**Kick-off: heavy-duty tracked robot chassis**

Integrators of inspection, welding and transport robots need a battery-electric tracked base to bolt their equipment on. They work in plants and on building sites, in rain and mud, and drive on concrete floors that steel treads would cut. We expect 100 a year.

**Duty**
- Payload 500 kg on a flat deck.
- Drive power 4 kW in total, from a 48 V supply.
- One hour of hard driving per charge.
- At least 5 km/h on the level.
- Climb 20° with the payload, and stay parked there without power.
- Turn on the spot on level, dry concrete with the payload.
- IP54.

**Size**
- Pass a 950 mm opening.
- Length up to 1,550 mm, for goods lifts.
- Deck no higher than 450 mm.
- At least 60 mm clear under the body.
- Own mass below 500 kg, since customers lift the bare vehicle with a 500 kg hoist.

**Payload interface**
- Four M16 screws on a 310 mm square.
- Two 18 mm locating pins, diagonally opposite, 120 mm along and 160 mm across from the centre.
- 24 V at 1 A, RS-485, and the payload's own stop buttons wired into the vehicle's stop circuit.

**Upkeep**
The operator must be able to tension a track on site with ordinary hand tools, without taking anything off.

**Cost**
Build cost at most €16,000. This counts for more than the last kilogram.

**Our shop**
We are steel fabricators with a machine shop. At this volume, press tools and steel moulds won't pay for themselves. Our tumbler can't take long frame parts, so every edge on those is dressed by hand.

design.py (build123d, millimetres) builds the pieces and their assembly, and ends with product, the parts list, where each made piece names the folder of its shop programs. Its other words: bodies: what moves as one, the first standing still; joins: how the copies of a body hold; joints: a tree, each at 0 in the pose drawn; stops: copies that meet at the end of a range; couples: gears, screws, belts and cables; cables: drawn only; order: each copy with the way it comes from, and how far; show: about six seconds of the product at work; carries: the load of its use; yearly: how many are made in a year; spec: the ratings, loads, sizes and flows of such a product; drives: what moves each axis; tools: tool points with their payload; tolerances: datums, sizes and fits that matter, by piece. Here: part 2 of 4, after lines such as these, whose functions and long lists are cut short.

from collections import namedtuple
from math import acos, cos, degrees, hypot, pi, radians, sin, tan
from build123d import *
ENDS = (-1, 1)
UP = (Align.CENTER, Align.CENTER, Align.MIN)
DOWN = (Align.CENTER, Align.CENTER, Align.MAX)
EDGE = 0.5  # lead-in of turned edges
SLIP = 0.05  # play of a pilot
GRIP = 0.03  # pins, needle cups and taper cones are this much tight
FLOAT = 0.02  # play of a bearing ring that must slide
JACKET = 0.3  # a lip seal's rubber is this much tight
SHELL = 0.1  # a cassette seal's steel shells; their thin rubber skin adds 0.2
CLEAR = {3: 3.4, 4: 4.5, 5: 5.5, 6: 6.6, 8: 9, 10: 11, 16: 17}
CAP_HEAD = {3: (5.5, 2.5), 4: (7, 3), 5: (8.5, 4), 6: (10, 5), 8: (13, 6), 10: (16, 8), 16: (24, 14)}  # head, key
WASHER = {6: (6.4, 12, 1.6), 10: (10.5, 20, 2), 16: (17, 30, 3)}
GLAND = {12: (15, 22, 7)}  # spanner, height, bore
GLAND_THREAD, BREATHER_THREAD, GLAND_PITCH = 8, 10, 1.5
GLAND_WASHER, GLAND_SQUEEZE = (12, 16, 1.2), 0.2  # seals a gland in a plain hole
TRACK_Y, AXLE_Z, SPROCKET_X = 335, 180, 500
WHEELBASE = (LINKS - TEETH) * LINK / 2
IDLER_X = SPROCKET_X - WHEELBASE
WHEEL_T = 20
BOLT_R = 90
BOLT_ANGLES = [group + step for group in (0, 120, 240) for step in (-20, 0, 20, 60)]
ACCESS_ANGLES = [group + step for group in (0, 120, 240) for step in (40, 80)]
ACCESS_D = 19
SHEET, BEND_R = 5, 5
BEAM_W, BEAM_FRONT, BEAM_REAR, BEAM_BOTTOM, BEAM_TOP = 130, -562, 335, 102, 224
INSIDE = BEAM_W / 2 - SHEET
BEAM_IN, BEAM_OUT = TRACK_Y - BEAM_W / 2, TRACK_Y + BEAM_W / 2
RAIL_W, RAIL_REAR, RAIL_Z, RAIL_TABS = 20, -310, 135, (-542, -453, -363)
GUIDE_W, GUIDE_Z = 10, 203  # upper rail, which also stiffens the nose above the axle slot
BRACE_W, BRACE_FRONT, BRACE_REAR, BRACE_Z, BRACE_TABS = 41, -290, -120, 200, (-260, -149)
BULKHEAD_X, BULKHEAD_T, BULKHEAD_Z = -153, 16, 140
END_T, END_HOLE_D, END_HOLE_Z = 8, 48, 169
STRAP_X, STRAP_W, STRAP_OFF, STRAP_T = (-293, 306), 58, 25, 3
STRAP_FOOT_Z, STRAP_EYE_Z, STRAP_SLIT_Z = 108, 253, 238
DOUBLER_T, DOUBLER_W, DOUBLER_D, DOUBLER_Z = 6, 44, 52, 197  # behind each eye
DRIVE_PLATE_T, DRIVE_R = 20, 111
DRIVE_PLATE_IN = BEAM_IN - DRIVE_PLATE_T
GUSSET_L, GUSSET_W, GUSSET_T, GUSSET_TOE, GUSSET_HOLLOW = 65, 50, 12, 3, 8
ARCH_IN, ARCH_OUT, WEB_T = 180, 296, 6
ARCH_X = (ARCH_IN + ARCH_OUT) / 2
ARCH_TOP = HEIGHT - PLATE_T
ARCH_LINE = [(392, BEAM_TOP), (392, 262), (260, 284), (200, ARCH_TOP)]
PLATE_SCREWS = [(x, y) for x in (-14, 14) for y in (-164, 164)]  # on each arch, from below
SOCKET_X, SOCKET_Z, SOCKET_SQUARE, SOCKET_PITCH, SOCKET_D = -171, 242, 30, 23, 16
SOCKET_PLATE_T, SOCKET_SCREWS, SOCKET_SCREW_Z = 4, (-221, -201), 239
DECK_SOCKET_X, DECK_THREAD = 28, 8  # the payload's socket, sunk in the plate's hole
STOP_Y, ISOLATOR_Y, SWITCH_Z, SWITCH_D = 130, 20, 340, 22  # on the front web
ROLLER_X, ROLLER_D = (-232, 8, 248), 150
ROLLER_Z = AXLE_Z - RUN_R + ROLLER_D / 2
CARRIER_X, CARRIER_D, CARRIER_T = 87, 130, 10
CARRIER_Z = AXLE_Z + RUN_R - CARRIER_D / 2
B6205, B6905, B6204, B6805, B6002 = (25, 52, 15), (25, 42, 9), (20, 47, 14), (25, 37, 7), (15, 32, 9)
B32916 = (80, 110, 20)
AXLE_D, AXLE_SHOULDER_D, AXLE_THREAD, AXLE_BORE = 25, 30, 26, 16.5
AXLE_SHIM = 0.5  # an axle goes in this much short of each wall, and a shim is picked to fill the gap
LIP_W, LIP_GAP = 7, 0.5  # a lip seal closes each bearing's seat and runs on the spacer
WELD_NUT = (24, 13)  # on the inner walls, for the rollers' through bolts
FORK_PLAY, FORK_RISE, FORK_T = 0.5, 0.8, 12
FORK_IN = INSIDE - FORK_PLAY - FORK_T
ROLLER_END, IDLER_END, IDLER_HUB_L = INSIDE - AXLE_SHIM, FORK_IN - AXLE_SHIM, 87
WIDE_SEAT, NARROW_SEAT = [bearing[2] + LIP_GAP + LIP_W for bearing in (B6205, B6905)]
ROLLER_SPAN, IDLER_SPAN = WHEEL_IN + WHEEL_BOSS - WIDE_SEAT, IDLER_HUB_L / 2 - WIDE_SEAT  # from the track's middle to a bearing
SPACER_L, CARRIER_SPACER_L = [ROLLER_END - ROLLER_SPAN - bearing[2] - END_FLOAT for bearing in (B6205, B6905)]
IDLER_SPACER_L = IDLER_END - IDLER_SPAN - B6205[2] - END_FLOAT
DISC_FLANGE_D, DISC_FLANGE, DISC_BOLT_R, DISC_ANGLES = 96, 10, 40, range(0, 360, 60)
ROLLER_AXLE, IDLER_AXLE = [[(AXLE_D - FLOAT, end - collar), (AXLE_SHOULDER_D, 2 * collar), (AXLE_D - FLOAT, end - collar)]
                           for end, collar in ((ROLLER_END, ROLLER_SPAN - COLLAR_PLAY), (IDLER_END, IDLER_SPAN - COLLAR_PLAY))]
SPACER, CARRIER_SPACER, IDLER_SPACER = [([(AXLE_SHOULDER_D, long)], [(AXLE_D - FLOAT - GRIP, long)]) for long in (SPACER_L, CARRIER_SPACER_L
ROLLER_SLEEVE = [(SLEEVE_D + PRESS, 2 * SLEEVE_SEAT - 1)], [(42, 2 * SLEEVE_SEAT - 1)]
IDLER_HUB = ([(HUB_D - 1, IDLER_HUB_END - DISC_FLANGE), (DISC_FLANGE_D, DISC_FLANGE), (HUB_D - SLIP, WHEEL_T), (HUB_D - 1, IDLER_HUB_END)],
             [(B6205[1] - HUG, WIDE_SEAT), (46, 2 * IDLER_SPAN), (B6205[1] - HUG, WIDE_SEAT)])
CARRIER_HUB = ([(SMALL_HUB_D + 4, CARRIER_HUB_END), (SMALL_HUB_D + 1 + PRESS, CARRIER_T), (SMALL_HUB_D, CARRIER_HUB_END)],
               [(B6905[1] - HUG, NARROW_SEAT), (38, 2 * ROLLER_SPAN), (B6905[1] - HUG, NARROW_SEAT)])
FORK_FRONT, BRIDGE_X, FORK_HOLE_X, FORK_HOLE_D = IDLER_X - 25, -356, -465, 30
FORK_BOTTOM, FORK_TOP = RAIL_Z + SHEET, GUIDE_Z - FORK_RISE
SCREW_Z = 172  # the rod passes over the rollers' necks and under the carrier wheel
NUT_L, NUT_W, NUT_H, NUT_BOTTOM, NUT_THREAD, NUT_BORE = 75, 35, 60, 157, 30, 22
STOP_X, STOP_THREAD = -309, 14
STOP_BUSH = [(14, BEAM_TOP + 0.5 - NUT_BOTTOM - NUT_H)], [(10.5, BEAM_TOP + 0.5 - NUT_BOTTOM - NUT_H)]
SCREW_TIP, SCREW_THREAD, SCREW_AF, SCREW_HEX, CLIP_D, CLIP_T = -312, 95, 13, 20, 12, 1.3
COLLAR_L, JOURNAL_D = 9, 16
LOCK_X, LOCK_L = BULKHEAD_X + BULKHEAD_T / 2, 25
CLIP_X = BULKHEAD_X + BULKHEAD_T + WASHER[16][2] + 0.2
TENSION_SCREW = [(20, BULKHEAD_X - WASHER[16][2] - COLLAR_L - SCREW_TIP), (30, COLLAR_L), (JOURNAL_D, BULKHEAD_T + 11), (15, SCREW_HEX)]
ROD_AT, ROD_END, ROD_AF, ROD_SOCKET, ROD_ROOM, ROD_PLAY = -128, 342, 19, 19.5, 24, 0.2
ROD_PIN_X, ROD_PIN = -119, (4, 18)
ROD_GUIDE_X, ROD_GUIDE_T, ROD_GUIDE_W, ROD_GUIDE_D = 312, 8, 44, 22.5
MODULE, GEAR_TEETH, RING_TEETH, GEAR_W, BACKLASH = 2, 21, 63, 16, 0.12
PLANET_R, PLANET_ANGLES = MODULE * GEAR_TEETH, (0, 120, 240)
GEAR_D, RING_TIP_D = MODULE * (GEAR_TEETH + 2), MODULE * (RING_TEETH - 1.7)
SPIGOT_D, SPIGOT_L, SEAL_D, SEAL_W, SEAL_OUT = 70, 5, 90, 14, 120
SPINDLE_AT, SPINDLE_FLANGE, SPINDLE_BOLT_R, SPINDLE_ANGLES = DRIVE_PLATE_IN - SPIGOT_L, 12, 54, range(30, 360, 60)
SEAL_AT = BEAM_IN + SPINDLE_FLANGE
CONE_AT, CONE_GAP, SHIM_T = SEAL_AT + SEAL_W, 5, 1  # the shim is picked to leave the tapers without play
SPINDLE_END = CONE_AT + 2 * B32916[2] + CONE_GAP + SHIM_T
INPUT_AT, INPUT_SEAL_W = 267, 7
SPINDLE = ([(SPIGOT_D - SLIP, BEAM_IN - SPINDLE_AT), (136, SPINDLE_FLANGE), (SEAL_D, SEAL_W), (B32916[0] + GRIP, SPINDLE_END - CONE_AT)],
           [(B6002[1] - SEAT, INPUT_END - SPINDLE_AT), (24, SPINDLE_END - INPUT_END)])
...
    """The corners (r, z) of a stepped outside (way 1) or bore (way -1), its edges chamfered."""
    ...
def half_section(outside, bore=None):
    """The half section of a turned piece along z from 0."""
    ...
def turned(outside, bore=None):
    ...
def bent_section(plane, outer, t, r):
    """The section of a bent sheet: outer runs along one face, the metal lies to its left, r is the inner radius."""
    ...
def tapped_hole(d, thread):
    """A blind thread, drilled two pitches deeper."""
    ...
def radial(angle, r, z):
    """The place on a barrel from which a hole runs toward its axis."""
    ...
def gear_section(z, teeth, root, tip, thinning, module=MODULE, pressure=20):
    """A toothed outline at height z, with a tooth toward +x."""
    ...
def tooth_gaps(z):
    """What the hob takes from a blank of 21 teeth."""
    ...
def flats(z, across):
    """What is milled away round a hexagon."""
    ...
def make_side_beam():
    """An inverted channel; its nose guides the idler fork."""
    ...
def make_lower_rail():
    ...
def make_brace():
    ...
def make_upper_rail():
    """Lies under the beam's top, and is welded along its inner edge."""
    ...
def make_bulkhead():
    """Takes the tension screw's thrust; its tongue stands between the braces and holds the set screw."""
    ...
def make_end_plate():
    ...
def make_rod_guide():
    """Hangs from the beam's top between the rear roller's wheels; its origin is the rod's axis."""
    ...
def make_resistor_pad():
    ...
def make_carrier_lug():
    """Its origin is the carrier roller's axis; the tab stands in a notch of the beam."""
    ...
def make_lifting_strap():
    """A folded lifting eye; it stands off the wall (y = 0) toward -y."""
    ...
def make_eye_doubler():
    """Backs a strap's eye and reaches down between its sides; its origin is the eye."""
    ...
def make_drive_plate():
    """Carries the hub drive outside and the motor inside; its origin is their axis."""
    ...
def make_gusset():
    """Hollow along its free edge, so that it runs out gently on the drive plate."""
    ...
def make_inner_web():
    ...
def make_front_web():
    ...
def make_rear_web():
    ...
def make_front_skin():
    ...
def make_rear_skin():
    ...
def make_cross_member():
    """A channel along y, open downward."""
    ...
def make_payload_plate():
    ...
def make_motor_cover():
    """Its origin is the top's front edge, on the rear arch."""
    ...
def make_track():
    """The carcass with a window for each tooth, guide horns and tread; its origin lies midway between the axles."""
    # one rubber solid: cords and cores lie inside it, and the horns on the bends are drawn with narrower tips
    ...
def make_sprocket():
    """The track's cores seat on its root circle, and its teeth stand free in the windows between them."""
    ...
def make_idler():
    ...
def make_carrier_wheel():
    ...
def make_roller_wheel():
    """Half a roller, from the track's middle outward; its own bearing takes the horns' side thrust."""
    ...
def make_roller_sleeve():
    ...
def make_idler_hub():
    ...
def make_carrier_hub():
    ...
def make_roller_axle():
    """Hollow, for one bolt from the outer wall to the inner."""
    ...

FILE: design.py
def make_idler_axle():
    with BuildPart() as axle:
        revolve(half_section(IDLER_AXLE), Axis.Z)
        with Locations(Rot(180, 0, 0), Pos(0, 0, length(IDLER_AXLE))):
            tapped_hole(16, AXLE_THREAD)
    return axle.part


def make_spacer():
    return turned(*SPACER)


def make_carrier_spacer():
    return turned(*CARRIER_SPACER)


def make_idler_spacer():
    return turned(*IDLER_SPACER)


def make_fork_bar():
    """Slides between the rails; its origin is the idler's axis."""
    with BuildPart() as bar:
        with BuildSketch() as outline:
            with Locations((FORK_FRONT - IDLER_X, FORK_BOTTOM - AXLE_Z)):
                Rectangle(BRIDGE_X - FORK_FRONT, FORK_TOP - FORK_BOTTOM, align=(Align.MIN, Align.MIN))
            fillet(outline.vertices().group_by(Axis.X)[0], 20)
            chamfer(outline.vertices().group_by(Axis.X)[-1], 2)
            Circle(CLEAR[16] / 2, mode=Mode.SUBTRACT)
            with Locations((FORK_HOLE_X - IDLER_X, 0)):
                Circle(FORK_HOLE_D / 2, mode=Mode.SUBTRACT)
        extrude(amount=FORK_T / 2, both=True)
    return bar.part


def make_fork_bridge():
    with BuildPart() as bridge:
        Box(2 * FORK_IN, FORK_TOP - FORK_BOTTOM - 8, FORK_T, align=DOWN)
    return bridge.part


def make_fork_nut():
    """The fork's tail, along x from the bridge, about the screw's axis."""
    with BuildPart() as nut:
        with Locations((0, 0, NUT_BOTTOM - SCREW_Z)):
            Box(NUT_L, NUT_W, NUT_H, align=(Align.MIN, Align.CENTER, Align.MIN))
        with BuildSketch():
            mouth, drill_point = NUT_L - NUT_THREAD, (NUT_BORE - 20) / 2 / tan(radians(59))
            Polygon((0, 0), (NUT_L, 0), (NUT_L, 20 / 2), (mouth + drill_point, 20 / 2), (mouth, NUT_BORE / 2), (0, NUT_BORE / 2), align=None)
        revolve(axis=Axis.X, mode=Mode.SUBTRACT)
        with Locations((STOP_X - BRIDGE_X, 0, NUT_BOTTOM + NUT_H - SCREW_Z)):
            tapped_hole(10, STOP_THREAD)
    return nut.part


def make_tension_screw():
    with BuildPart() as screw:
        revolve(half_section(TENSION_SCREW), Axis.Z)
        with BuildSketch(Plane.XY.offset(CLIP_X - SCREW_TIP)):
            Circle(JOURNAL_D)
            Circle(CLIP_D / 2, mode=Mode.SUBTRACT)
        extrude(amount=CLIP_T + 0.05, mode=Mode.SUBTRACT)
        extrude(flats(length(TENSION_SCREW) - SCREW_HEX, SCREW_AF), SCREW_HEX, mode=Mode.SUBTRACT)
        with Locations(radial(90, 0, ROD_PIN_X - SCREW_TIP)):
            Hole(ROD_PIN[0] / 2)
    return screw.part


def make_tension_rod():
    """A hexagon bar; the socket in its front end is pinned on the tension screw."""
    with BuildPart() as rod:
        with BuildSketch():
            RegularPolygon(ROD_AF / 2, 6, major_radius=False)
        extrude(amount=ROD_END - ROD_AT)
        with Locations(Rot(180, 0, 0)):
            Hole(SCREW_AF / 2, ROD_ROOM)
        with BuildSketch():
            RegularPolygon((SCREW_AF + ROD_PLAY) / 2, 6, major_radius=False)
        extrude(amount=ROD_SOCKET, mode=Mode.SUBTRACT)
        with Locations(radial(90, 0, ROD_PIN_X - ROD_AT)):
            Hole(ROD_PIN[0] / 2)
    return rod.part


def make_stop_bush():
    return turned(*STOP_BUSH)


# ---------------------------------------------------------------- hub drive

def make_spindle():
    end = length(SPINDLE[0])
    with BuildPart() as spindle:
        revolve(half_section(*SPINDLE), Axis.Z)
        with Locations(circle_of(SPINDLE_BOLT_R, SPINDLE_ANGLES)):
            Hole(10 / 2)
        with Locations(circle_of(FIXED_SCREW_R, ACCESS_ANGLES, end)):
            tapped_hole(8, FIXED_THREAD)
        with Locations(circle_of(DOWEL_R, PLANET_ANGLES, end)):
            Hole(DOWEL[0] / 2, DOWEL[1] / 2 + 2)
    return spindle.part


def make_hub():
    with BuildPart() as hub:
        revolve(half_section(*HUB), Axis.Z)
        with BuildSketch(Plane.XY.offset(O_GROOVE_AT - HUB_AT)):
            Circle(DRUM_BORE / 2 + 1)
            Circle(O_GROOVE_D / 2, mode=Mode.SUBTRACT)
        extrude(amount=O_GROOVE_W, mode=Mode.SUBTRACT)
        with Locations(circle_of(BOLT_R, BOLT_ANGLES)):
            Hole(10 / 2)
        with Locations(circle_of(BOLT_R, ACCESS_ANGLES)):  # a socket reaches the motor's bolts through these; with the drum on, a spanner does from the side
            Hole(ACCESS_D / 2)
    return hub.part


def ring_gaps():
    """The section of the ring gear's broach."""
    return gear_section(0, RING_TEETH, RING_TIP_D / 2 - 0.05, MODULE * (RING_TEETH / 2 + 1.25), -BACKLASH)


def make_drum():
    """The red barrel, with the ring gear cut in it."""
    with BuildPart() as drum:
        revolve(half_section(*DRUM), Axis.Z)
        extrude(ring_gaps(), length(DRUM[0]), dir=(0, 0, 1), mode=Mode.SUBTRACT)
        with Locations(circle_of(BOLT_R, BOLT_ANGLES)):
            Hole(CLEAR[10] / 2)
        with Locations(radial(270, DRUM_D / 2, PLUG_AT - DRUM_AT)):  # oil plug
            Hole(10 / 2, 12)
    return drum.part


def make_drum_cover():
    with BuildPart() as cover:
        with BuildSketch(Plane.XZ) as section:
            Polygon(*contour(DRUM_COVER)[:3], (DRUM_D / 2, COVER_SPIGOT), (DRUM_D / 2, length(DRUM_COVER)), (0, length(DRUM_COVER)), (0, 0), align=None)
            fillet(section.vertices().sort_by_distance((DRUM_D, DRUM_D, 0))[0], COVER_ROUND)
        revolve(axis=Axis.Z)
        Cylinder(COVER_POCKET[0] / 2, COVER_POCKET[1], align=UP, mode=Mode.SUBTRACT)  # room for the fast pins' heads
    return cover.part


def make_fixed_carrier():
    """Holds the slow planets, and is the cap that sets the hub's bearings."""
    with BuildPart() as carrier:
        revolve(half_section(*FIXED_CARRIER), Axis.Z)
        with Locations(circle_of(PLANET_R, PLANET_ANGLES)):
            Hole(PIN_FOOT_D / 2)
        with Locations(circle_of(DOWEL_R, PLANET_ANGLES)):
            Hole((DOWEL[0] + DOWEL_PLAY) / 2)
        with Locations(circle_of(FIXED_SCREW_R, ACCESS_ANGLES, FIXED_T)):
            CounterBoreHole(CLEAR[8] / 2, 14 / 2, FIXED_SINK)
        with Locations(circle_of(POST_R, POST_ANGLES, FIXED_T)):
            CounterBoreHole(8 / 2, POST_PILOT_D / 2, POST_SEAT)
    return carrier.part


def make_carrier_cheek():
    """Holds the outer ends of the slow pins."""
    with BuildPart() as cheek:
        with BuildSketch():
            Circle(CAGE_D / 2)
            Circle(CHEEK_BORE / 2, mode=Mode.SUBTRACT)
        extrude(amount=CHEEK_T)
        with Locations(circle_of(PLANET_R, PLANET_ANGLES)):
            Hole(PIN_FOOT_D / 2)
        with Locations(circle_of(POST_R, POST_ANGLES, CHEEK_T)):
            CounterSinkHole(POST_PILOT_D / 2, SUNK_HEAD * 8 / 2, counter_sink_angle=90)
    return cheek.part


def make_carrier_post():
    with BuildPart() as post:
        revolve(half_section(POST), Axis.Z)
        Hole(POST_BORE / 2)
    return post.part


def make_slow_pin():
    return turned(SLOW_PIN)


def make_planet_carrier():
    with BuildPart() as carrier:
        with BuildSketch():
            Circle(CARRIER_PLATE_D / 2)
            RegularPolygon(SUN_AF / 2, 6, major_radius=False, mode=Mode.SUBTRACT)
            with Locations(circle_of(PLANET_R, PLANET_ANGLES)):
                Circle(PIN_FOOT_D / 2, mode=Mode.SUBTRACT)
        extrude(amount=CARRIER_PLATE_T)
    return carrier.part


def make_planet():
    with BuildPart() as planet:
        revolve(half_section(*PLANET), Axis.Z)
        extrude(tooth_gaps(0), GEAR_W, dir=(0, 0, 1), mode=Mode.SUBTRACT)
    return planet.part


def make_planet_pin():
    return turned(PLANET_PIN)


def make_sun_gear():
    """The slow stage's sun; its hexagon is pressed into the planet carrier."""
    with BuildPart() as sun:
        revolve(half_section(*SUN_GEAR), Axis.Z)
        extrude(tooth_gaps(length(SUN_GEAR[0][:2])), GEAR_W, dir=(0, 0, 1), mode=Mode.SUBTRACT)
        extrude(flats(CARRIER_AT - SUN_AT, SUN_AF + 0.04), CARRIER_PLATE_T, mode=Mode.SUBTRACT)
    return sun.part


def make_sun_shaft():
    """The fast stage's sun; its spline plugs into the motor's shaft."""
    with BuildPart() as shaft:
        revolve(half_section(SUN_SHAFT), Axis.Z)
        extrude(tooth_gaps(length(SUN_SHAFT[:3])), GEAR_W, dir=(0, 0, 1), mode=Mode.SUBTRACT)
        with BuildSketch(Plane.XY.offset(COUPLING_L)):  # the hob runs out here
            Circle(SPLINE_D)
            Circle(RUN_OUT_D / 2, mode=Mode.SUBTRACT)
        extrude(amount=RUN_OUT, mode=Mode.SUBTRACT)
        with BuildSketch():
            Circle(SPLINE_D)
            add(gear_section(0, SPLINE_TEETH, SPLINE_ROOT / 2, SPLINE_D / 2 + 0.05, SPLINE_PLAY, **SPLINE), mode=Mode.SUBTRACT)
        extrude(amount=COUPLING_L, mode=Mode.SUBTRACT)
    return shaft.part


# ---------------------------------------------------------------- motor

def make_front_shield():
    end = length(SHIELD[0])
    with BuildPart() as shield:
        revolve(half_section(*SHIELD), Axis.Z)
        with Locations(circle_of(CASE_BOLT_R, SPINDLE_ANGLES, end)):
            CounterBoreHole(CLEAR[6] / 2, 11 / 2, end - PILOT_L - SHIELD_GRIP)
        with Locations(circle_of(BOLT_R, ACCESS_ANGLES, end)):
            tapped_hole(8, SHIELD_THREAD)
        with Locations(circle_of(SPINDLE_BOLT_R, SPINDLE_ANGLES, end)):
            Hole(HEAD_POCKET[0] / 2, HEAD_POCKET[1])
        with Locations(radial(WEEP_ANGLE, DRIVE_R, WEEP_AT - SHIELD_AT + PILOT_L)):
            Hole(WEEP_D / 2, DRIVE_R - SPIGOT_D / 2 + 2)
    return shield.part


CASE_PORTS = [(a, LEAD_AT - CASE_AT) for a in LEAD_ANGLES] + [(0, BREATHER_AT - CASE_AT)]


def make_motor_case():
    with BuildPart() as case:
        revolve(half_section(*CASE), Axis.Z)
        with Locations(circle_of(CASE_BOLT_R, SPINDLE_ANGLES, length(CASE[0]))):
            tapped_hole(6, CASE_THREAD)
        with Locations([Pos(p) * Rot(180, 0, 0) for p in circle_of(CASE_BOLT_R, BELL_ANGLES)]):
            tapped_hole(6, CASE_THREAD)
        with Locations([radial(a, DRIVE_R, z) for a, z in CASE_PORTS]):
            Hole(12 / 2, DRIVE_R - CASE_STEP_D / 2 + 2)
        with Locations(radial(STATOR_PIN_ANGLE, DRIVE_R, STATOR_PIN_AT - CASE_AT)):
            Hole(DOWEL[0] / 2, DOWEL[1])
    return case.part


def bell_fin():
    """One cooling fin, with draft toward the boss."""
    # the pattern's fillets at its root are left out
    with BuildPart() as fin:
        with BuildSketch(Plane.XZ):
            with BuildLine():
                ThreePointArc(*FIN_EDGE)
                Polyline(FIN_EDGE[2], (DOME[2][0] - 3, DOME[2][1]), (DOME[1][0] - 4, DOME[1][1]), (DOME[0][0] - 3, FIN_EDGE[0][1]), FIN_EDGE[0])
            make_face()
        extrude(amount=FIN_ROOT, both=True)
        with BuildSketch(Plane.YZ):
            Polygon((-FIN_TIP / 2, BOSS_L), (FIN_TIP / 2, BOSS_L), (FIN_ROOT / 2, DOME[2][1]), (-FIN_ROOT / 2, DOME[2][1]), align=None)
        extrude(amount=DRIVE_R, mode=Mode.INTERSECT)
    return fin.part


BELL_BOSS = contour([(BOSS_D, BOSS_L), (MOTOR_D, 1)])[:3]
BELL_RIM = contour([(MOTOR_D, BELL_FLANGE), (CASE_BORE - SLIP, PILOT_L)], start=BELL_L - BELL_FLANGE)[2:]
BELL_BORE = contour([(BELL_EYE_D, BELL_WALL - B6204[2] - SPRING_ROOM), (B6204[1] + FLOAT, B6204[2] + SPRING_ROOM)], -1)

def make_end_bell():
    """The finned casting that carries the rear bearing, the brake and the encoder."""
    with BuildPart() as bell:
        with BuildSketch(Plane.XZ):
            with BuildLine():
                Polyline(HOLLOW[0], *BELL_BORE[::-1], *BELL_BOSS, DOME[0])
                ThreePointArc(*DOME)
                Polyline(DOME[2], (DRIVE_R, DOME[2][1]), *BELL_RIM, HOLLOW[2])
                ThreePointArc(*HOLLOW)
            make_face()
        revolve(axis=Axis.Z)
        with Locations([Rot(0, 0, a) for a in FIN_ANGLES]):
            add(bell_fin())
        with Locations([Pos(p) * Rot(180, 0, 0) for p in circle_of(CASE_BOLT_R, BELL_ANGLES, DOME[2][1])]):
            CounterBoreHole(CLEAR[6] / 2, 11 / 2, BELL_SINK, BELL_FLANGE)
        with Locations([Pos(p) * Rot(180, 0, 0) for p in circle_of(CAP_BOLT_R, CAP_ANGLES, BOSS_L)]):
            tapped_hole(4, CAP_THREAD)
        with Locations([Pos(0, e * ENCODER_EARS) * Rot(180, 0, 0) for e in ENDS]):
            tapped_hole(3, ENCODER_THREAD)
        with Locations(circle_of(BRAKE_BOLT_R, BRAKE_ANGLES)):
            Hole(6 / 2, BELL_WALL)
        with Locations(polar(LEAD_HOLE_R, CAP_GLAND_ANGLES[1])):
            Hole(8 / 2, BELL_WALL)
    return bell.part


def make_encoder_cap():
    with BuildPart() as cap:
        with BuildSketch(Plane.XZ):
            Polygon(*contour(CAP[0]), *contour(CAP[1], -1, CAP_WALL)[:1:-1], (CAP[1][0][0] / 2, CAP_WALL), (0, CAP_WALL), (0, 0), align=None)
        revolve(axis=Axis.Z)
        with Locations([Pos(p) * Rot(180, 0, 0) for p in circle_of(CAP_BOLT_R, CAP_ANGLES)]):
            CounterBoreHole(CLEAR[4] / 2, 8 / 2, length(CAP[0]) - CAP_GRIP)
        with Locations([radial(a, CAP_D / 2, CAP_GLAND_AT - CAP_AT) for a in CAP_GLAND_ANGLES]):
            Hole(12 / 2, (CAP_D - BOSS_D) / 2 + 2)
    return cap.part


def spline_socket(z=0):
    """The section of the coupling's broach."""
    return gear_section(z, SPLINE_TEETH, SPLINE_BORE / 2 - 0.05, SPLINE_D / 2 + 0.2, -SPLINE_PLAY, **SPLINE)


def make_motor_shaft():
    end = length(MOTOR_SHAFT)
    with BuildPart() as shaft:
        revolve(half_section(MOTOR_SHAFT), Axis.Z)
        with Locations((0, 0, end)):
            Hole(SPLINE_BORE / 2, COUPLING_ROOM)
        extrude(spline_socket(end), COUPLING_L + 1, dir=(0, 0, -1), mode=Mode.SUBTRACT)
        for at, d in KEY_SEATS:
            with BuildSketch(Plane.YZ.offset(d / 2 - KEY_SUNK)):
                with Locations((0, at - SHAFT_AT)):
                    SlotOverall(KEY_L, KEY_W, rotation=90)
            extrude(amount=KEY_H, mode=Mode.SUBTRACT)
    return shaft.part


# ---------------------------------------------------------------- housing of the electrics

def folded_tub(long, wide, high):
    """A floor with four folded walls of BOX_T, open at the corners."""
    bend = 2 * BOX_T
    with BuildPart() as tub:
        extrude(bent_section(Plane.YZ, [(-wide / 2, high), (-wide / 2, 0), (wide / 2, 0), (wide / 2, high)], BOX_T, BOX_T), long / 2 - bend, both=True)
        extrude(bent_section(Plane.XZ, [(-long / 2, high), (-long / 2, 0), (long / 2, 0), (long / 2, high)], BOX_T, BOX_T), wide / 2 - bend, both=True)
        with Locations([(0, e * (wide - BOX_T) / 2, bend + BOX_T) for e in ENDS]):
            Box(long - 1, BOX_T, high - bend - BOX_T, align=UP)
        with Locations([(e * (long - BOX_T) / 2, 0, bend + BOX_T) for e in ENDS]):
            Box(BOX_T, wide - 2 * BOX_T - 1, high - bend - BOX_T, align=UP)
    return tub.part


def make_control_box():
    """Floor and sides; the front and the back are welded in, watertight."""
    half = BOX_W / 2
    with BuildPart() as box:
        extrude(bent_section(Plane.YZ, [(-half, BOX_H), (-half, 0), (half, 0), (half, BOX_H)], BOX_T, BOX_T), BOX_L / 2, both=True)
        with Locations([(x - BOX_X, y) for x, y in BOARD_POSTS]):
            Hole(STANDOFF_D / 2, BOX_T)
    return box.part


def make_box_skid():
    """Keeps the box off the wet tray and carries two of the lid's pillars, whose tips locate it there."""
    with BuildPart() as skid:
        with BuildSketch():
            with Locations((0, SKID_IN + SKID_W / 2)):
                RectangleRounded(SKID_L, SKID_W, 3)
        extrude(amount=SKID_T)
        for y, d in ((PILLAR_Y, 5), (SKID_SCREW_Y, 6)):
            with Locations([(e * SKID_X, y) for e in ENDS]):
                Hole(d / 2)
    return skid.part


def box_end(entries):
    """Its x is the chassis's y, its y the height."""
    with BuildPart() as wall:
        with BuildSketch() as outline:
            with Locations((0, BOX_BOTTOM + BOX_T)):
                Rectangle(BOX_W - 2 * BOX_T, BOX_H - BOX_T, align=(Align.CENTER, Align.MIN))
            fillet(outline.vertices().group_by(Axis.Y)[0], BOX_T)
            with Locations([(y, GLAND_Z) for y in entries]):
                Circle(12 / 2 + 0.25, mode=Mode.SUBTRACT)
        extrude(amount=BOX_T)
    return wall.part


def make_box_front():
    return box_end(FRONT_GLANDS + [VENT_Y])


def make_box_back():
    return box_end(REAR_GLANDS)


def make_box_lid():
    """Built hollow side up; its skirt is a drip edge outside the gasket."""
    with BuildPart() as lid:
        add(folded_tub(BOX_L + 2 * (LID_PLAY + BOX_T), LID_W, LID_H))
        with Locations([(x - BOX_X, y) for x, y in PILLARS]):
            Hole(CLEAR[5] / 2, BOX_T)
        with Locations([(x - BOX_X, -y) for x, y in RECEIVER_SCREWS]):
            Hole(CLINCH_D / 2, BOX_T)
    return lid.part


def make_lid_gasket():
    """Sponge of 6, squeezed to 4 by the rim of the box."""
    with BuildPart() as gasket:
        with BuildSketch():
            RectangleRounded(BOX_L + 5, BOX_W + 5, 2)
            RectangleRounded(BOX_L + 5 - 2 * GASKET_W, BOX_W + 5 - 2 * GASKET_W, 2, mode=Mode.SUBTRACT)
        extrude(amount=GASKET_T + 2)
    return gasket.part


MOUNT_THREADS = [(s * SERVO_Y + y, SERVO_Z + z, 5) for s in ENDS for y, z in SERVO_SCREWS] + [(y, BACK_Z, 4) for y in BACK_SCREWS]


def make_servo_mount():
    """Heat spreader and roof of the servo drives; its origin is the foot of its front face."""
    high = MOUNT_TOP - FLOOR
    line = [(-MOUNT_ROOF, high - MOUNT_T), (0, high - MOUNT_T), (0, 0), (TRAY_REAR - MOUNT_X, 0)]
    with BuildPart() as mount:
        extrude(bent_section(Plane.XZ, line, MOUNT_T, 1.5 * MOUNT_T), MOUNT_W / 2, both=True)
        with BuildSketch(Plane.YZ):
            with Locations((0, WINDOW_Z - FLOOR)):
                RectangleRounded(*MOUNT_WINDOW, 8)
            for y, z, d in MOUNT_THREADS:
                with Locations((y, z - FLOOR)):
                    Circle(d / 2)
        extrude(amount=MOUNT_T, mode=Mode.SUBTRACT)
        with Locations([(x - MOUNT_X, y) for x, y in MOUNT_SCREWS]):
            Hole(CLEAR[6] / 2, MOUNT_T)
        with Locations([(ROOF_X - MOUNT_X, y, high) for y in ROOF_SCREWS]):
            Hole(4 / 2, MOUNT_T)
    return mount.part


def make_controller_board():
    with BuildPart() as board:
        with BuildSketch():
            RectangleRounded(BOARD_L, BOARD_W, 2)
            with Locations(BOARD_HOLES):
                Circle(3.2 / 2, mode=Mode.SUBTRACT)
        extrude(amount=BOARD_T)
    return board.part


# ---------------------------------------------------------------- bought: fasteners and bearings

def make_cap_screw(d, long):
    head, key = CAP_HEAD[d]
    with BuildPart() as screw:
        Cylinder(head / 2, d, align=UP)
        Cylinder(d / 2, long, align=DOWN)
        chamfer(screw.edges().sort_by(Axis.Z)[-1], d / 12)
        chamfer(screw.edges().sort_by(Axis.Z)[0], min(0.6, d / 8))
        with BuildSketch(Plane.XY.offset(d)):
            RegularPolygon(key / 2, 6, major_radius=False)
        extrude(amount=-0.55 * d, mode=Mode.SUBTRACT)
    return screw.part


def make_countersunk_screw(d, long):
    head = SUNK_HEAD * d
    with BuildPart() as screw:
        Cone(d / 2, head / 2, (head - d) / 2, align=DOWN)
        Cylinder(d / 2, long, align=DOWN)
        with BuildSketch():
            RegularPolygon(CAP_HEAD[d - 2][1] / 2, 6, major_radius=False)
        extrude(amount=-0.4 * d, mode=Mode.SUBTRACT)
    return screw.part


def make_hex_bolt(d, long, across, high):
    with BuildPart() as bolt:
        with BuildSketch():
            RegularPolygon(across / 2, 6, major_radius=False)
        extrude(amount=high)
        Cylinder(d / 2, long, align=DOWN)
    return bolt.part


def make_thin_nut(d, across):
    with BuildPart() as nut:
        with BuildSketch():
            RegularPolygon(across / 2, 6, major_radius=False)
            Circle(d / 2, mode=Mode.SUBTRACT)
        extrude(amount=d / 2)
    return nut.part


def make_weld_nut():
    with BuildPart() as nut:
        Box(WELD_NUT[0], *WELD_NUT, align=UP)
        Hole(16 / 2)
    return nut.part


def make_ring(bore, outside, wide):
    """A washer, bush, seal or needle cup."""
    with BuildPart() as ring:
        with BuildSketch():
            Circle(outside / 2)
            Circle(bore / 2, mode=Mode.SUBTRACT)
        extrude(amount=wide)
    return ring.part


def make_inner_ring(bore, outside, wide):
    return turned([(bore + 0.32 * (outside - bore), wide)], [(bore, wide)])


def make_outer_ring(bore, outside, wide):
    return turned([(outside, wide)], [(bore + 0.32 * (outside - bore) + 0.4, wide)])


def make_taper_ring(cup):
    """The cup, or the cone with its rollers; the cone's back is at z = 0."""
    bore, outside, wide = B32916
    with BuildPart() as ring:
        with BuildSketch(Plane.XZ):
            race = [(outside / 2 - 5 + 0.2 * cup, wide), (outside / 2 - 2 + 0.2 * cup, 0)]
            Polygon(*(contour([(outside, wide)]) if cup else contour([(bore, wide)], -1)), *race, align=None)
        revolve(axis=Axis.Z)
    return ring.part


def make_hub_seal(turning):
    """The case or the sleeve of a cassette seal: steel shells with the lips between them"""
    return turned([(SEAL_OUT + SHELL if turning else SEAL_OUT - 6, SEAL_W / 2)], [(SEAL_D + 18 if turning else SEAL_D - SHELL, SEAL_W / 2)])


def make_disc_spring():
    """Preloads the motor's bearings: its bore's edge stands in the bell, its rim presses the outer ring."""
    bore, outside, t, high = DISC_SPRING
    with BuildPart() as spring:
        with BuildSketch(Plane.XZ):
            Polygon((bore / 2, 0), (outside / 2, high - t), (outside / 2, high), (bore / 2, t), align=None)
        revolve(axis=Axis.Z)
    return spring.part


def make_o_ring():
    with BuildPart() as ring:
        Torus(sum(O_RING) / 2, O_RING[1] / 2)
    return ring.part


def make_dowel(size=DOWEL):
    return turned([size])


def make_set_screw(d, long):
    with BuildPart() as screw:
        Cylinder(d / 2, long, align=DOWN)
        with BuildSketch():
            RegularPolygon(d / 4, 6, major_radius=False)
        extrude(amount=-0.4 * d, mode=Mode.SUBTRACT)
    return screw.part


def make_clinch_nut():
    with BuildPart() as nut:
        Cylinder(7.9 / 2, 2, align=UP)
        Cylinder(CLINCH_D / 2, 0.9, align=DOWN)
        Hole(4 / 2)
    return nut.part


def make_key():
    with BuildPart() as key:
        with BuildSketch(Plane.YZ):
            SlotOverall(KEY_L, KEY_W, rotation=90)
        extrude(amount=KEY_H)
    return key.part


def make_clip():
    with BuildPart() as clip:
        with BuildSketch():
            Circle(23 / 2)
            Circle(CLIP_D / 2, mode=Mode.SUBTRACT)
            Rectangle(23, 10.4, align=(Align.MIN, Align.CENTER), mode=Mode.SUBTRACT)
        extrude(amount=CLIP_T)
    return clip.part


def make_gland(d):
    across, high, bore = GLAND[d]
    with BuildPart() as gland:
        with BuildSketch():
            RegularPolygon(across / 2, 6, major_radius=False)
        extrude(amount=3.5)
        Cylinder(across / 2, high, align=UP)
        fillet(gland.edges().sort_by(Axis.Z)[-1], 3)
        Cylinder(d / 2, GLAND_THREAD, align=DOWN)
        Hole(bore / 2)
    return gland.part


def make_breather():
    with BuildPart() as breather:
        Cylinder(24 / 2, 2, align=UP)
        with BuildSketch():
            RegularPolygon(19 / 2, 6, major_radius=False)
        extrude(amount=8)
        Cylinder(16 / 2, 12, align=UP)
        fillet(breather.edges().sort_by(Axis.Z)[-1], 3)
        Cylinder(12 / 2, BREATHER_THREAD, align=DOWN)
    return breather.part


def make_pillar():
    with BuildPart() as pillar:
        with BuildSketch():
            RegularPolygon(8 / 2, 6, major_radius=False)
        extrude(amount=LID_Z - BOX_BOTTOM)
        Cylinder(5 / 2, PILLAR_THREAD, align=DOWN)
        with Locations((0, 0, LID_Z - BOX_BOTTOM)):
            Hole(5 / 2, 12)
    return pillar.part


def make_cable_holder():
    """A self-adhesive foot with an eye; the cable runs along x."""
    with BuildPart() as holder:
        Box(HOLDER_BASE, HOLDER_BASE, 2, align=UP)
        Box(6, 4, STAND, align=UP)
        with Locations(Pos(0, 0, STAND) * Rot(0, 90, 0)):
            Cylinder(11 / 2, 6)
            Hole(7 / 2)
    return holder.part


def make_cover_pad():
    with BuildPart() as pad:
        Cone(17 / 2, 20 / 2, COVER_Z - COVER_T - AXLE_Z - DRIVE_R, align=DOWN)
    return pad.part


# ---------------------------------------------------------------- bought: motor parts and electrics

def keyed_bore(d):
    with BuildSketch() as bore:
        Circle(d / 2)
        Rectangle(d / 2 - KEY_SUNK + KEY_H + 0.3, KEY_W, align=(Align.MIN, Align.CENTER))
    return bore.sketch


def make_stator():
    with BuildPart() as stator:
        Cylinder(STATOR_D / 2, STACK, align=UP)
        Hole(AIR_D / 2)
        with BuildSketch(Plane.XZ):
            with Locations(((WINDING_D + AIR_D + 6) / 4, -WINDING_IN)):
                RectangleRounded((WINDING_D - AIR_D - 6) / 2, WINDING_IN + STACK + WINDING_OUT, 4, align=(Align.CENTER, Align.MIN))
        revolve(axis=Axis.Z)
        with Locations(radial(STATOR_PIN_ANGLE, STATOR_D / 2, STATOR_PIN_AT - STACK_AT)):  # for the dowel that keeps it from turning
            Hole(DOWEL[0] / 2 + SLIP, DOWEL[1] - DRIVE_R + STATOR_D / 2 + 0.5)
    return stator.part


def make_rotor():
    with BuildPart() as rotor:
        Cylinder(AIR_D / 2 - 1, STACK, align=UP)
        with PolarLocations(38, 6, start_angle=30):
            Hole(10)
        extrude(keyed_bore(ROTOR_BORE), STACK, mode=Mode.SUBTRACT)
    return rotor.part


def make_brake_body():
    """Coil, springs, armature and back plate."""
    with BuildPart() as brake:
        Cylinder(BRAKE_D / 2, BRAKE_L, align=UP)
        Hole(50 / 2)
        with Locations((0, 0, BRAKE_DISC_AT)):
            Cylinder(BRAKE_DISC_D / 2 + 1, 6.4, mode=Mode.SUBTRACT)
        with Locations(circle_of(BRAKE_BOLT_R, BRAKE_ANGLES)):
            Hole(CLEAR[6] / 2)
    return brake.part


def make_brake_disc():
    with BuildPart() as disc:
        with Locations((0, 0, BRAKE_HUB_AT)):
            Cylinder(44 / 2, BRAKE_HUB_L, align=UP)
        with Locations((0, 0, BRAKE_DISC_AT)):
            Cylinder(BRAKE_DISC_D / 2, 6)
        extrude(keyed_bore(BRAKE_BORE), BRAKE_L, mode=Mode.SUBTRACT)
    return disc.part


def unit_ears(reach, angle, d, t):
    """The foot of a bought unit, with a screw hole at each end."""
    with BuildPart() as foot:
        with BuildSketch():
            SlotCenterToCenter(2 * reach, 2.5 * d, rotation=angle)
        extrude(amount=t)
        with PolarLocations(reach, 2, start_angle=angle):
            Hole(CLEAR[d] / 2)
    return foot.part


def make_encoder_body():
    with BuildPart() as encoder:
        add(unit_ears(ENCODER_EARS, 90, 3, 2))
        Cylinder(ENCODER_D / 2, ENCODER_L, align=UP)
        Hole(ENCODER_HUB_D / 2 + 0.2)
    return encoder.part


def make_encoder_hub():
    with BuildPart() as hub:
        add(make_ring(ENCODER_BORE, ENCODER_HUB_D, BELL_AT - SHAFT_AT))
        with Locations(radial(0, ENCODER_HUB_D / 2, ENCODER_SET)):
            Hole(3 / 2, 4)
    return hub.part


def make_battery():
    """A cased module of 25.6 V with its own protection board, on four feet; insulating caps cover its poles."""
    with BuildPart() as battery:
        with Locations((0, 0, MAT_T)):
            Box(BATTERY_L, BATTERY_W, BATTERY_H, align=UP)
        fillet(battery.edges().filter_by(Axis.Z), 4)
        for x, y in BATTERY_FEET:
            way = 1 if y > 0 else -1
            with Locations((x, way * (BATTERY_W / 2 + 10), 0)):
                Box(FOOT_L, 24, FOOT_T, align=UP)
            with Locations((x, way * BATTERY_W / 2, 0)):
                Box(FOOT_L, 4, 30, align=UP)
        with Locations(BATTERY_FEET):
            Hole(6 / 2, FOOT_T)
        with Locations([(POLE_X, e * POLE_Y, MAT_T + BATTERY_H) for e in ENDS]):
            Cylinder(30 / 2, 16, align=UP)
    return battery.part


def cased_unit(case, ears, screw=4, t=EAR_T, rise=0):
    """A bought unit on two ears; its terminals lie under its cover."""
    with BuildPart() as unit:
        add(unit_ears(ears, 0, screw, t))
        with BuildSketch():
            with Locations((0, rise)):
                RectangleRounded(*case[:2], 3)
        extrude(amount=case[2])
    return unit.part


def make_unit(unit, rise=0):
    return cased_unit((unit.long, unit.wide, unit.high), unit.ears, rise=rise)


def make_converter():
    return cased_unit(CONVERTER, CONVERTER_EARS, 3, BOARD_T)


def make_receiver():
    return cased_unit(RECEIVER, RECEIVER_EARS)


def make_servo_drive():
    """Its back is at x = 0, its three sockets face +y; the left one is turned over."""
    with BuildPart() as servo:
        Box(SERVO_T, SERVO_W, SERVO_H, align=(Align.MAX, Align.CENTER, Align.CENTER))
        fillet(servo.edges().filter_by(Axis.X), 4)
        Box(SERVO_EAR, SERVO_W - 10, SERVO_H + 20, align=(Align.MAX, Align.CENTER, Align.CENTER))
        with Locations([Pos(0, y, z) * Rot(0, 90, 0) for y, z in SERVO_SCREWS]):
            Hole(CLEAR[5] / 2, SERVO_EAR)
        with Locations([across(x - MOUNT_X, SERVO_W / 2, 0, 1) for x in DRIVE_PLUGS]):
            Box(*PLUG_NOSE, align=DOWN, mode=Mode.SUBTRACT)
    return servo.part


def make_drive_plug():
    """A latching hood; supply, motor and signals differ in their inserts and keys."""
    with BuildPart() as plug:
        Box(*PLUG, align=UP)
        Box(*PLUG_NOSE, align=DOWN)
    return plug.part


def make_brake_resistor():
    with BuildPart() as resistor:
        add(cased_unit(RESISTOR, RESISTOR_EARS, 6, RESISTOR_EAR_T))
        with Locations((OUTLET_X, 0, RESISTOR[2])):
            Box(*OUTLET, align=UP)
    return resistor.part


def make_socket():
    """A flanged socket under its round cap; the three differ in their poles and keys."""
    with BuildPart() as socket:
        with BuildSketch():
            RectangleRounded(SOCKET_SQUARE, SOCKET_SQUARE, 3)
        extrude(amount=3)
        Cylinder(26 / 2, 7, align=UP)
        Cylinder(SOCKET_D / 2, 14, align=DOWN)
        with GridLocations(SOCKET_PITCH, SOCKET_PITCH, 2, 2):
            Hole(CLEAR[3] / 2)
        with Locations(Pos(0, 0, 7) * Rot(0, 0, -55)):
            Box(11, 2, 1.5, align=(Align.MIN, Align.CENTER, Align.MIN))
    return socket.part


def make_switch(head, high):
    """The knob and threaded neck of a panel switch."""
    with BuildPart() as switch:
        Cylinder(30 / 2, 8, align=UP)
        Cylinder(16 / 2, high, align=UP)
        with Locations((0, 0, high)):
            Cylinder(head / 2, 12, align=DOWN)
        fillet(switch.edges().sort_by(Axis.Z)[-1], 5)
        Cylinder(SWITCH_D / 2, WEB_T + 12, align=DOWN)
    return switch.part


def make_contact_block(wide, long):
    """Screws on to a switch's neck from behind the panel."""
    with BuildPart() as block:
        Cylinder(wide / 2, long, align=DOWN)
        Hole(SWITCH_D / 2, 15)
    return block.part


# ---------------------------------------------------------------- places

def across(x, y, z, way):
    """A place whose z points along y, that way."""
    return Plane(origin=(x, y, z), x_dir=(1, 0, 0), z_dir=(0, way, 0)).location


def lengthwise(x, y, z, way=1):
    """A place whose z points along x, that way."""
    return Plane(origin=(x, y, z), x_dir=(0, way, 0), z_dir=(way, 0, 0)).location


def drive(side, out, r=0, angle=0):
    """A place on a sprocket's axis, or on a circle round it; z points outward."""
    return across(SPROCKET_X, side * out, AXLE_Z, side) * Pos(*polar(r, angle))


def both_ends(axes, out):
    """The places out from the track's middle at both ends of each wheel's axis, z pointing away from the wheel."""
    return [across(x, s * TRACK_Y + e * out, z, e) for s in ENDS for x, z in axes for e in ENDS]


def centred(axes, long):
    return [across(x, s * (TRACK_Y - long / 2), z, s) for s in ENDS for x, z in axes]


FLIP = Rot(180, 0, 0)
ROLLERS, CARRIER, IDLER = [(x, ROLLER_Z) for x in ROLLER_X], [(CARRIER_X, CARRIER_Z)], [(IDLER_X, AXLE_Z)]
BOX_ENTRIES = [lengthwise(BOX_X + e * BOX_L / 2, y, GLAND_Z, e) for e, entries in zip(ENDS, ([VENT_Y] + FRONT_GLANDS, REAR_GLANDS)) for y in entries]
BOX_VENT, *BOX_GLANDS = [place * Pos(0, 0, GLAND_WASHER[2] - GLAND_SQUEEZE) for place in BOX_ENTRIES]
SOCKET_OUT = ARCH_LINE[0][0] + SOCKET_PLATE_T
DECK_SOCKET = Pos(DECK_SOCKET_X, 0, ARCH_TOP)
SOCKETS = [*[across(SOCKET_X, s * SOCKET_OUT, SOCKET_Z, s) for s in ENDS], DECK_SOCKET]
UNDER_TRAY = BEAM_BOTTOM - WASHER[6][2]
RESISTOR_IN, BOARD_Z = BEAM_IN - RESISTOR_PAD[2], BOX_BOTTOM + STANDOFF
HANGING_X, PAYLOAD_GLAND_Y = ARCH_IN - STAND, BOARD_Y + BOARD_PLUGS["payload"][1]

if __name__ == "__main__":
    def copies(piece, places):
        return [place * piece for place in places]

    def on_drives(piece, out, r=0, angles=(0,), turn=Location()):
        return copies(piece, [drive(s, out, r, a) * turn for s in ENDS for a in angles])

    def on_roof(unit):
        return Pos(ROOF_X, unit.y, MOUNT_TOP) * Rot(0, 0, 90) * make_unit(unit)

    def washer_places(s):
        return [drive(s, at, PLANET_R, a) for at in (SLOW_FACE, FAST_FACE, CHEEK_AT - THRUST_T) for a in PLANET_ANGLES]

    planet_places = [drive(s, face, PLANET_R, a) for s in ENDS for face in (SLOW_FACE, FAST_FACE) for a in PLANET_ANGLES]
    axle_ends = [across(x, s * BEAM_OUT, z, s) for s in ENDS for x, z in ROLLERS + CARRIER]
    cone_places = [place for s in ENDS for place in (drive(s, CONE_AT), drive(s, SPINDLE_END - SHIM_T) * FLIP)]
    holder_places = [*[lengthwise(-ARCH_IN - WEB_T, s * ARCH_HOLDER_Y, ARCH_RUN_Z, -1) for s in ENDS], lengthwise(-ARCH_IN - WEB_T, STOP_Y, WEB_HOLDER_Z, -1) * Rot(0, 0, 90),
                     lengthwise(ARCH_IN, PAYLOAD_GLAND_Y, WEB_HOLDER_Z, -1) * Rot(0, 0, 90), *[across(x, s * (TRAY_RUN_Y + STAND), TRAY_RUN_Z, -s) for s in ENDS for x in TRAY_HOLDER_X]]
    assembly = Compound(children=[
        *copies(make_side_beam(), [Pos(0, s * TRACK_Y) for s in ENDS]),  # Side beam
        *copies(make_lower_rail(), [Pos(0, s * TRACK_Y + e * INSIDE, RAIL_Z + SHEET / 2) * Rot(90 - 90 * e, 0, 0) for s in ENDS for e in ENDS]),  # Lower rail
        *copies(make_upper_rail(), [Pos(BEAM_FRONT, s * TRACK_Y + e * (INSIDE - BEND_R - GUIDE_W / 2), GUIDE_Z) for s in ENDS for e in ENDS]),  # Upper rail
        *copies(make_brace(), [Pos(0, s * TRACK_Y + e * INSIDE, BRACE_Z + SHEET / 2) * Rot(90 - 90 * e, 0, 0) for s in ENDS for e in ENDS]),  # Brace
        *copies(make_bulkhead(), [lengthwise(BULKHEAD_X, s * TRACK_Y, SCREW_Z) for s in ENDS]),  # Bulkhead
        *copies(make_end_plate(), [lengthwise(BEAM_REAR - END_T, s * TRACK_Y, 0) for s in ENDS]),  # End plate
        *copies(make_rod_guide(), [lengthwise(ROD_GUIDE_X, s * TRACK_Y, SCREW_Z) for s in ENDS]),  # Rod guide
        *copies(make_resistor_pad(), [across(e * RESISTOR_EARS, s * BEAM_IN, RESISTOR_Z, -s) for s in ENDS for e in ENDS]),  # Resistor pad
        *copies(make_weld_nut(), [across(x, s * BEAM_IN, z, -s) for s in ENDS for x, z in ROLLERS + CARRIER]),  # Weld nut
        *copies(make_carrier_lug(), [across(CARRIER_X, s * TRACK_Y + e * (INSIDE + SHEET / 2), CARRIER_Z, -1) for s in ENDS for e in ENDS]),  # Carrier lug
        *copies(make_lifting_strap(), [Pos(x, s * BEAM_OUT) * Rot(0, 0, 90 + 90 * s) for s in ENDS for x in STRAP_X]),  # Lifting strap
        *copies(make_eye_doubler(), [across(x, s * (BEAM_OUT + STRAP_OFF - STRAP_T - DOUBLER_T / 2), STRAP_EYE_Z, -1) for s in ENDS for x in STRAP_X]),  # Eye doubler
        *copies(make_drive_plate(), [across(SPROCKET_X, s * (BEAM_IN - DRIVE_PLATE_T / 2), AXLE_Z, -1) for s in ENDS]),  # Drive plate
        *copies(make_gusset(), [Pos(BEAM_REAR, s * BEAM_IN, z) * Rot(90 - 90 * s, 0, 0) for s in ENDS for z in (BEAM_BOTTOM + GUSSET_T / 2, BEAM_TOP - GUSSET_T / 2)]),  # Gusset
        lengthwise(WEB_T / 2 - ARCH_OUT, 0, 0) * make_front_web(),  # Front web-1
        *copies(make_inner_web(), [lengthwise(e * (ARCH_IN + WEB_T / 2), 0, 0) for e in ENDS]),  # Inner web
        lengthwise(ARCH_OUT - WEB_T / 2, 0, 0) * make_rear_web(),  # Rear web-1
        Pos(-ARCH_X, 0) * make_front_skin(),  # Front skin-1
        Pos(ARCH_X, 0) * make_rear_skin(),  # Rear skin-1
        *copies(make_cross_member(), [Pos(x, 0, BEAM_BOTTOM) for x in CROSS_X]),  # Cross member
        Pos(0, 0, ARCH_TOP) * make_payload_plate(),  # Payload plate-1
        *copies(make_cap_screw(8, 16), [Pos(e * ARCH_X + x, y, ARCH_TOP - SHEET) * FLIP for e in ENDS for x, y in PLATE_SCREWS]),  # Plate screw
        Pos(ARCH_OUT, 0, COVER_Z) * make_motor_cover(),  # Motor cover-1
        *copies(make_ring(*WASHER[6]), [lengthwise(ARCH_OUT + COVER_T, y, COVER_SCREW_Z) for y in COVER_SCREWS]),  # Cover washer
        *copies(make_cap_screw(6, 12), [lengthwise(ARCH_OUT + COVER_T + WASHER[6][2], y, COVER_SCREW_Z) for y in COVER_SCREWS]),  # Cover screw
        *copies(make_cover_pad(), [Pos(SPROCKET_X, s * PAD_Y, COVER_Z - COVER_T) for s in ENDS]),  # Cover pad

        *copies(make_track(), [Pos(IDLER_X + WHEELBASE / 2, s * TRACK_Y, AXLE_Z) for s in ENDS]),  # Track
        *copies(make_roller_sleeve(), centred(ROLLERS, length(ROLLER_SLEEVE[0]))),  # Roller sleeve
        *copies(make_roller_wheel(), both_ends(ROLLERS, 0)),  # Roller wheel
        *copies(make_outer_ring(*B6205), both_ends(ROLLERS, ROLLER_SPAN)),  # Roller bearing outer
        *copies(make_inner_ring(*B6205), both_ends(ROLLERS, ROLLER_SPAN)),  # Roller bearing inner

        *copies(make_ring(AXLE_SHOULDER_D - JACKET, B6205[1] + JACKET, LIP_W), both_ends(ROLLERS, ROLLER_SPAN + WIDE_SEAT - LIP_W) + both_ends(IDLER, IDLER_SPAN + WIDE_SEAT - LIP_W)),  # Roller seal
        *copies(make_roller_axle(), centred(ROLLERS + CARRIER, 2 * ROLLER_END)),  # Roller axle
        *copies(make_spacer(), both_ends(ROLLERS, ROLLER_END - SPACER_L)),  # Spacer
        *copies(make_ring(*WASHER[16][:2], AXLE_SHIM), both_ends(ROLLERS + CARRIER, ROLLER_END) + both_ends(IDLER, IDLER_END)),  # Axle shim
        *copies(make_ring(*WASHER[16]), axle_ends + both_ends(IDLER, FORK_IN + FORK_T)),  # Axle washer
        *copies(make_cap_screw(16, 150), [place * Pos(0, 0, WASHER[16][2]) for place in axle_ends]),  # Axle screw
        *copies(make_carrier_hub(), centred(CARRIER, length(CARRIER_HUB[0]))),  # Carrier hub
        *copies(make_carrier_wheel(), centred(CARRIER, CARRIER_T)),  # Carrier wheel
        *copies(make_outer_ring(*B6905), both_ends(CARRIER, ROLLER_SPAN)),  # Carrier bearing outer
        *copies(make_inner_ring(*B6905), both_ends(CARRIER, ROLLER_SPAN)),  # Carrier bearing inner
        *copies(make_ring(AXLE_SHOULDER_D - JACKET, B6905[1] + JACKET, LIP_W), both_ends(CARRIER, ROLLER_SPAN + NARROW_SEAT - LIP_W)),  # Carrier seal
        *copies(make_carrier_spacer(), both_ends(CARRIER, ROLLER_END - CARRIER_SPACER_L)),  # Carrier spacer
        *copies(make_idler_hub(), centred(IDLER, length(IDLER_HUB[0]))),  # Idler hub
        *copies(make_idler(), centred(IDLER, WHEEL_T)),  # Idler
        *copies(make_cap_screw(8, 25), [place * Pos(at) * FLIP for place in centred(IDLER, WHEEL_T + 2 * DISC_FLANGE) for at in circle_of(DISC_BOLT_R, DISC_ANGLES)]),  # Disc screw
        *copies(make_outer_ring(*B6205), both_ends(IDLER, IDLER_SPAN)),  # Idler bearing outer
        *copies(make_inner_ring(*B6205), both_ends(IDLER, IDLER_SPAN)),  # Idler bearing inner
        *copies(make_idler_axle(), centred(IDLER, 2 * IDLER_END)),  # Idler axle
        *copies(make_idler_spacer(), both_ends(IDLER, IDLER_END - IDLER_SPACER_L)),  # Idler spacer
        *copies(make_cap_screw(16, 35), both_ends(IDLER, FORK_IN + FORK_T + WASHER[16][2])),  # Idler screw
        *copies(make_fork_bar(), [across(IDLER_X, s * TRACK_Y + e * (FORK_IN + FORK_T / 2), AXLE_Z, -1) for s in ENDS for e in ENDS]),  # Fork bar
        *copies(make_fork_bridge(), [lengthwise(BRIDGE_X, s * TRACK_Y, (FORK_TOP + FORK_BOTTOM) / 2) for s in ENDS]),  # Fork bridge
        *copies(make_fork_nut(), [Pos(BRIDGE_X, s * TRACK_Y, SCREW_Z) for s in ENDS]),  # Fork nut
        *copies(make_tension_screw(), [lengthwise(SCREW_TIP, s * TRACK_Y, SCREW_Z) for s in ENDS]),  # Tension screw
        *copies(make_tension_rod(), [lengthwise(ROD_AT, s * TRACK_Y, SCREW_Z) for s in ENDS]),  # Tension rod
        *copies(make_ring(0.6 * ROD_PIN[0], ROD_PIN[0] + GRIP, ROD_PIN[1]), [Pos(ROD_PIN_X, s * TRACK_Y, SCREW_Z - ROD_PIN[1] / 2) for s in ENDS]),  # Rod pin
        *copies(make_set_screw(8, LOCK_L), [Pos(LOCK_X, s * TRACK_Y, SCREW_Z + JOURNAL_D / 2 + LOCK_L) for s in ENDS]),  # Lock screw
        *copies(make_ring(*WASHER[16]), [lengthwise(x, s * TRACK_Y, SCREW_Z) for s in ENDS for x in (BULKHEAD_X - WASHER[16][2], BULKHEAD_X + BULKHEAD_T)]),  # Screw washer
        *copies(make_clip(), [lengthwise(CLIP_X, s * TRACK_Y, SCREW_Z) * Rot(0, 0, 90) for s in ENDS]),  # Screw clip
        *copies(make_stop_bush(), [Pos(STOP_X, s * TRACK_Y, NUT_BOTTOM + NUT_H) for s in ENDS]),  # Stop bush
        *copies(make_ring(*WASHER[10]), [Pos(STOP_X, s * TRACK_Y, NUT_BOTTOM + NUT_H + length(STOP_BUSH[0])) for s in ENDS]),  # Stop washer
        *copies(make_hex_bolt(10, 20, 16, 6.4), [Pos(STOP_X, s * TRACK_Y, NUT_BOTTOM + NUT_H + length(STOP_BUSH[0]) + WASHER[10][2]) for s in ENDS]),  # Stop bolt

        *copies(make_sprocket(), [across(SPROCKET_X, s * TRACK_Y, AXLE_Z, -1) for s in ENDS]),  # Sprocket
        *on_drives(make_ring(*WASHER[10]), SPROCKET_AT + WHEEL_T, BOLT_R, BOLT_ANGLES),  # Sprocket washer
        *on_drives(make_cap_screw(10, 45), SPROCKET_AT + WHEEL_T + WASHER[10][2], BOLT_R, BOLT_ANGLES),  # Sprocket screw
        *on_drives(make_drum(), DRUM_AT),  # Drum
        *on_drives(make_drum_cover(), DRUM_END - length(DRUM_COVER)),  # Drum cover
        *on_drives(make_set_screw(10, PLUG_L), PLUG_AT, turn=radial(270, DRUM_D / 2 - 0.2, 0)),  # Oil plug
        *on_drives(make_hub(), HUB_AT),  # Hub
        *on_drives(make_o_ring(), O_GROOVE_AT + O_GROOVE_W / 2),  # Drum O-ring
        *on_drives(make_spindle(), SPINDLE_AT),  # Spindle
        *on_drives(make_cap_screw(10, 30), DRIVE_PLATE_IN, SPINDLE_BOLT_R, SPINDLE_ANGLES, FLIP),  # Spindle screw
        *on_drives(make_hub_seal(False), SEAL_AT),  # Hub seal sleeve
        *on_drives(make_hub_seal(True), SEAL_AT + SEAL_W / 2),  # Hub seal case
        *copies(make_taper_ring(False), cone_places),  # Hub bearing cone
        *copies(make_taper_ring(True), cone_places),  # Hub bearing cup
        *on_drives(make_ring(B32916[0] + 0.2, 100, SHIM_T), SPINDLE_END - SHIM_T),  # Hub shim
        *on_drives(make_fixed_carrier(), SPINDLE_END),  # Fixed carrier
        *on_drives(make_dowel(), SPINDLE_END - DOWEL[1] / 2, DOWEL_R, PLANET_ANGLES),  # Dowel
        *on_drives(make_cap_screw(8, 20), SLOW_FACE - FIXED_SINK, FIXED_SCREW_R, ACCESS_ANGLES),  # Carrier screw
        *copies(make_planet(), [place * Pos(0, 0, THRUST_T) for place in planet_places]),  # Planet
        *copies(make_ring(PIN_D, NEEDLE_D, GEAR_W), [place * Pos(0, 0, THRUST_T) for place in planet_places]),  # Needle bearing
        *copies(make_ring(PIN_D + 0.1, 29, THRUST_T), [place for s in ENDS for place in washer_places(s)]),  # Thrust washer
        *on_drives(make_planet_pin(), CARRIER_AT, PLANET_R, PLANET_ANGLES),  # Planet pin
        *on_drives(make_slow_pin(), SLOW_FACE - SLOW_FOOT, PLANET_R, PLANET_ANGLES),  # Slow pin
        *on_drives(make_carrier_post(), SLOW_FACE - POST[0][1], POST_R, POST_ANGLES),  # Carrier post
        *on_drives(make_carrier_cheek(), CHEEK_AT),  # Carrier cheek
        *on_drives(make_countersunk_screw(8, 40), CHEEK_AT + CHEEK_T, POST_R, POST_ANGLES),  # Cheek screw
        *on_drives(make_sun_gear(), SUN_AT),  # Sun gear
        *on_drives(make_planet_carrier(), CARRIER_AT),  # Planet carrier
        *on_drives(make_outer_ring(*B6805), SUN_AT),  # Sun bearing outer
        *on_drives(make_inner_ring(*B6805), SUN_AT),  # Sun bearing inner
        *on_drives(make_sun_shaft(), COUPLING_AT),  # Sun shaft
        *on_drives(make_outer_ring(*B6002), INPUT_AT),  # Input bearing outer
        *on_drives(make_inner_ring(*B6002), INPUT_AT),  # Input bearing inner
        *on_drives(make_ring(B6002[0] - JACKET, B6002[1] + JACKET, INPUT_SEAL_W), INPUT_AT - INPUT_SEAL_W - EDGE),  # Input seal

        *copies(make_front_shield(), [drive(s, SHIELD_AT - PILOT_L) * Rot(0, 0, 120 * (s > 0)) for s in ENDS]),  # Front shield
        *on_drives(make_hex_bolt(8, 35, 13, 5.3), BEAM_IN, BOLT_R, ACCESS_ANGLES),  # Motor bolt
        *on_drives(make_motor_case(), CASE_AT),  # Motor case
        *on_drives(make_cap_screw(6, 30), SHIELD_AT + SHIELD_GRIP, CASE_BOLT_R, SPINDLE_ANGLES),  # Case screw
        *on_drives(make_end_bell(), BELL_AT),  # End bell
        *on_drives(make_cap_screw(6, 20), CASE_AT - BELL_FLANGE + BELL_SINK, CASE_BOLT_R, BELL_ANGLES, FLIP),  # Bell screw
        *on_drives(make_encoder_cap(), CAP_AT),  # Encoder cap
        *on_drives(make_cap_screw(4, 16), BELL_AT + BOSS_L - CAP_GRIP, CAP_BOLT_R, CAP_ANGLES, FLIP),  # Cap screw
        *on_drives(make_stator(), STACK_AT),  # Stator
        *on_drives(make_dowel(), STATOR_PIN_AT, turn=radial(STATOR_PIN_ANGLE, DRIVE_R - DOWEL[1], 0)),  # Stator pin
        *on_drives(make_rotor(), STACK_AT),  # Rotor
        *on_drives(make_motor_shaft(), SHAFT_AT),  # Motor shaft
        *copies(make_key(), [drive(s, at, d / 2 - KEY_SUNK) for s in ENDS for at, d in KEY_SEATS]),  # Key
        *on_drives(make_outer_ring(*B6205), FRONT_BEARING_AT),  # Front bearing outer
        *on_drives(make_inner_ring(*B6205), FRONT_BEARING_AT),  # Front bearing inner
        *on_drives(make_outer_ring(*B6204), REAR_BEARING_AT),  # Rear bearing outer
        *on_drives(make_inner_ring(*B6204), REAR_BEARING_AT),  # Rear bearing inner
        *on_drives(make_disc_spring(), REAR_BEARING_AT - SPRING_ROOM),  # Bearing spring
        *on_drives(make_brake_body(), BRAKE_AT),  # Brake body
        *on_drives(make_brake_disc(), BRAKE_AT),  # Brake disc
        *on_drives(make_cap_screw(6, 60), BRAKE_AT + BRAKE_L, BRAKE_BOLT_R, BRAKE_ANGLES),  # Brake screw
        *on_drives(make_encoder_body(), BELL_AT, turn=FLIP),  # Encoder body
        *on_drives(make_encoder_hub(), BELL_AT, turn=FLIP),  # Encoder hub
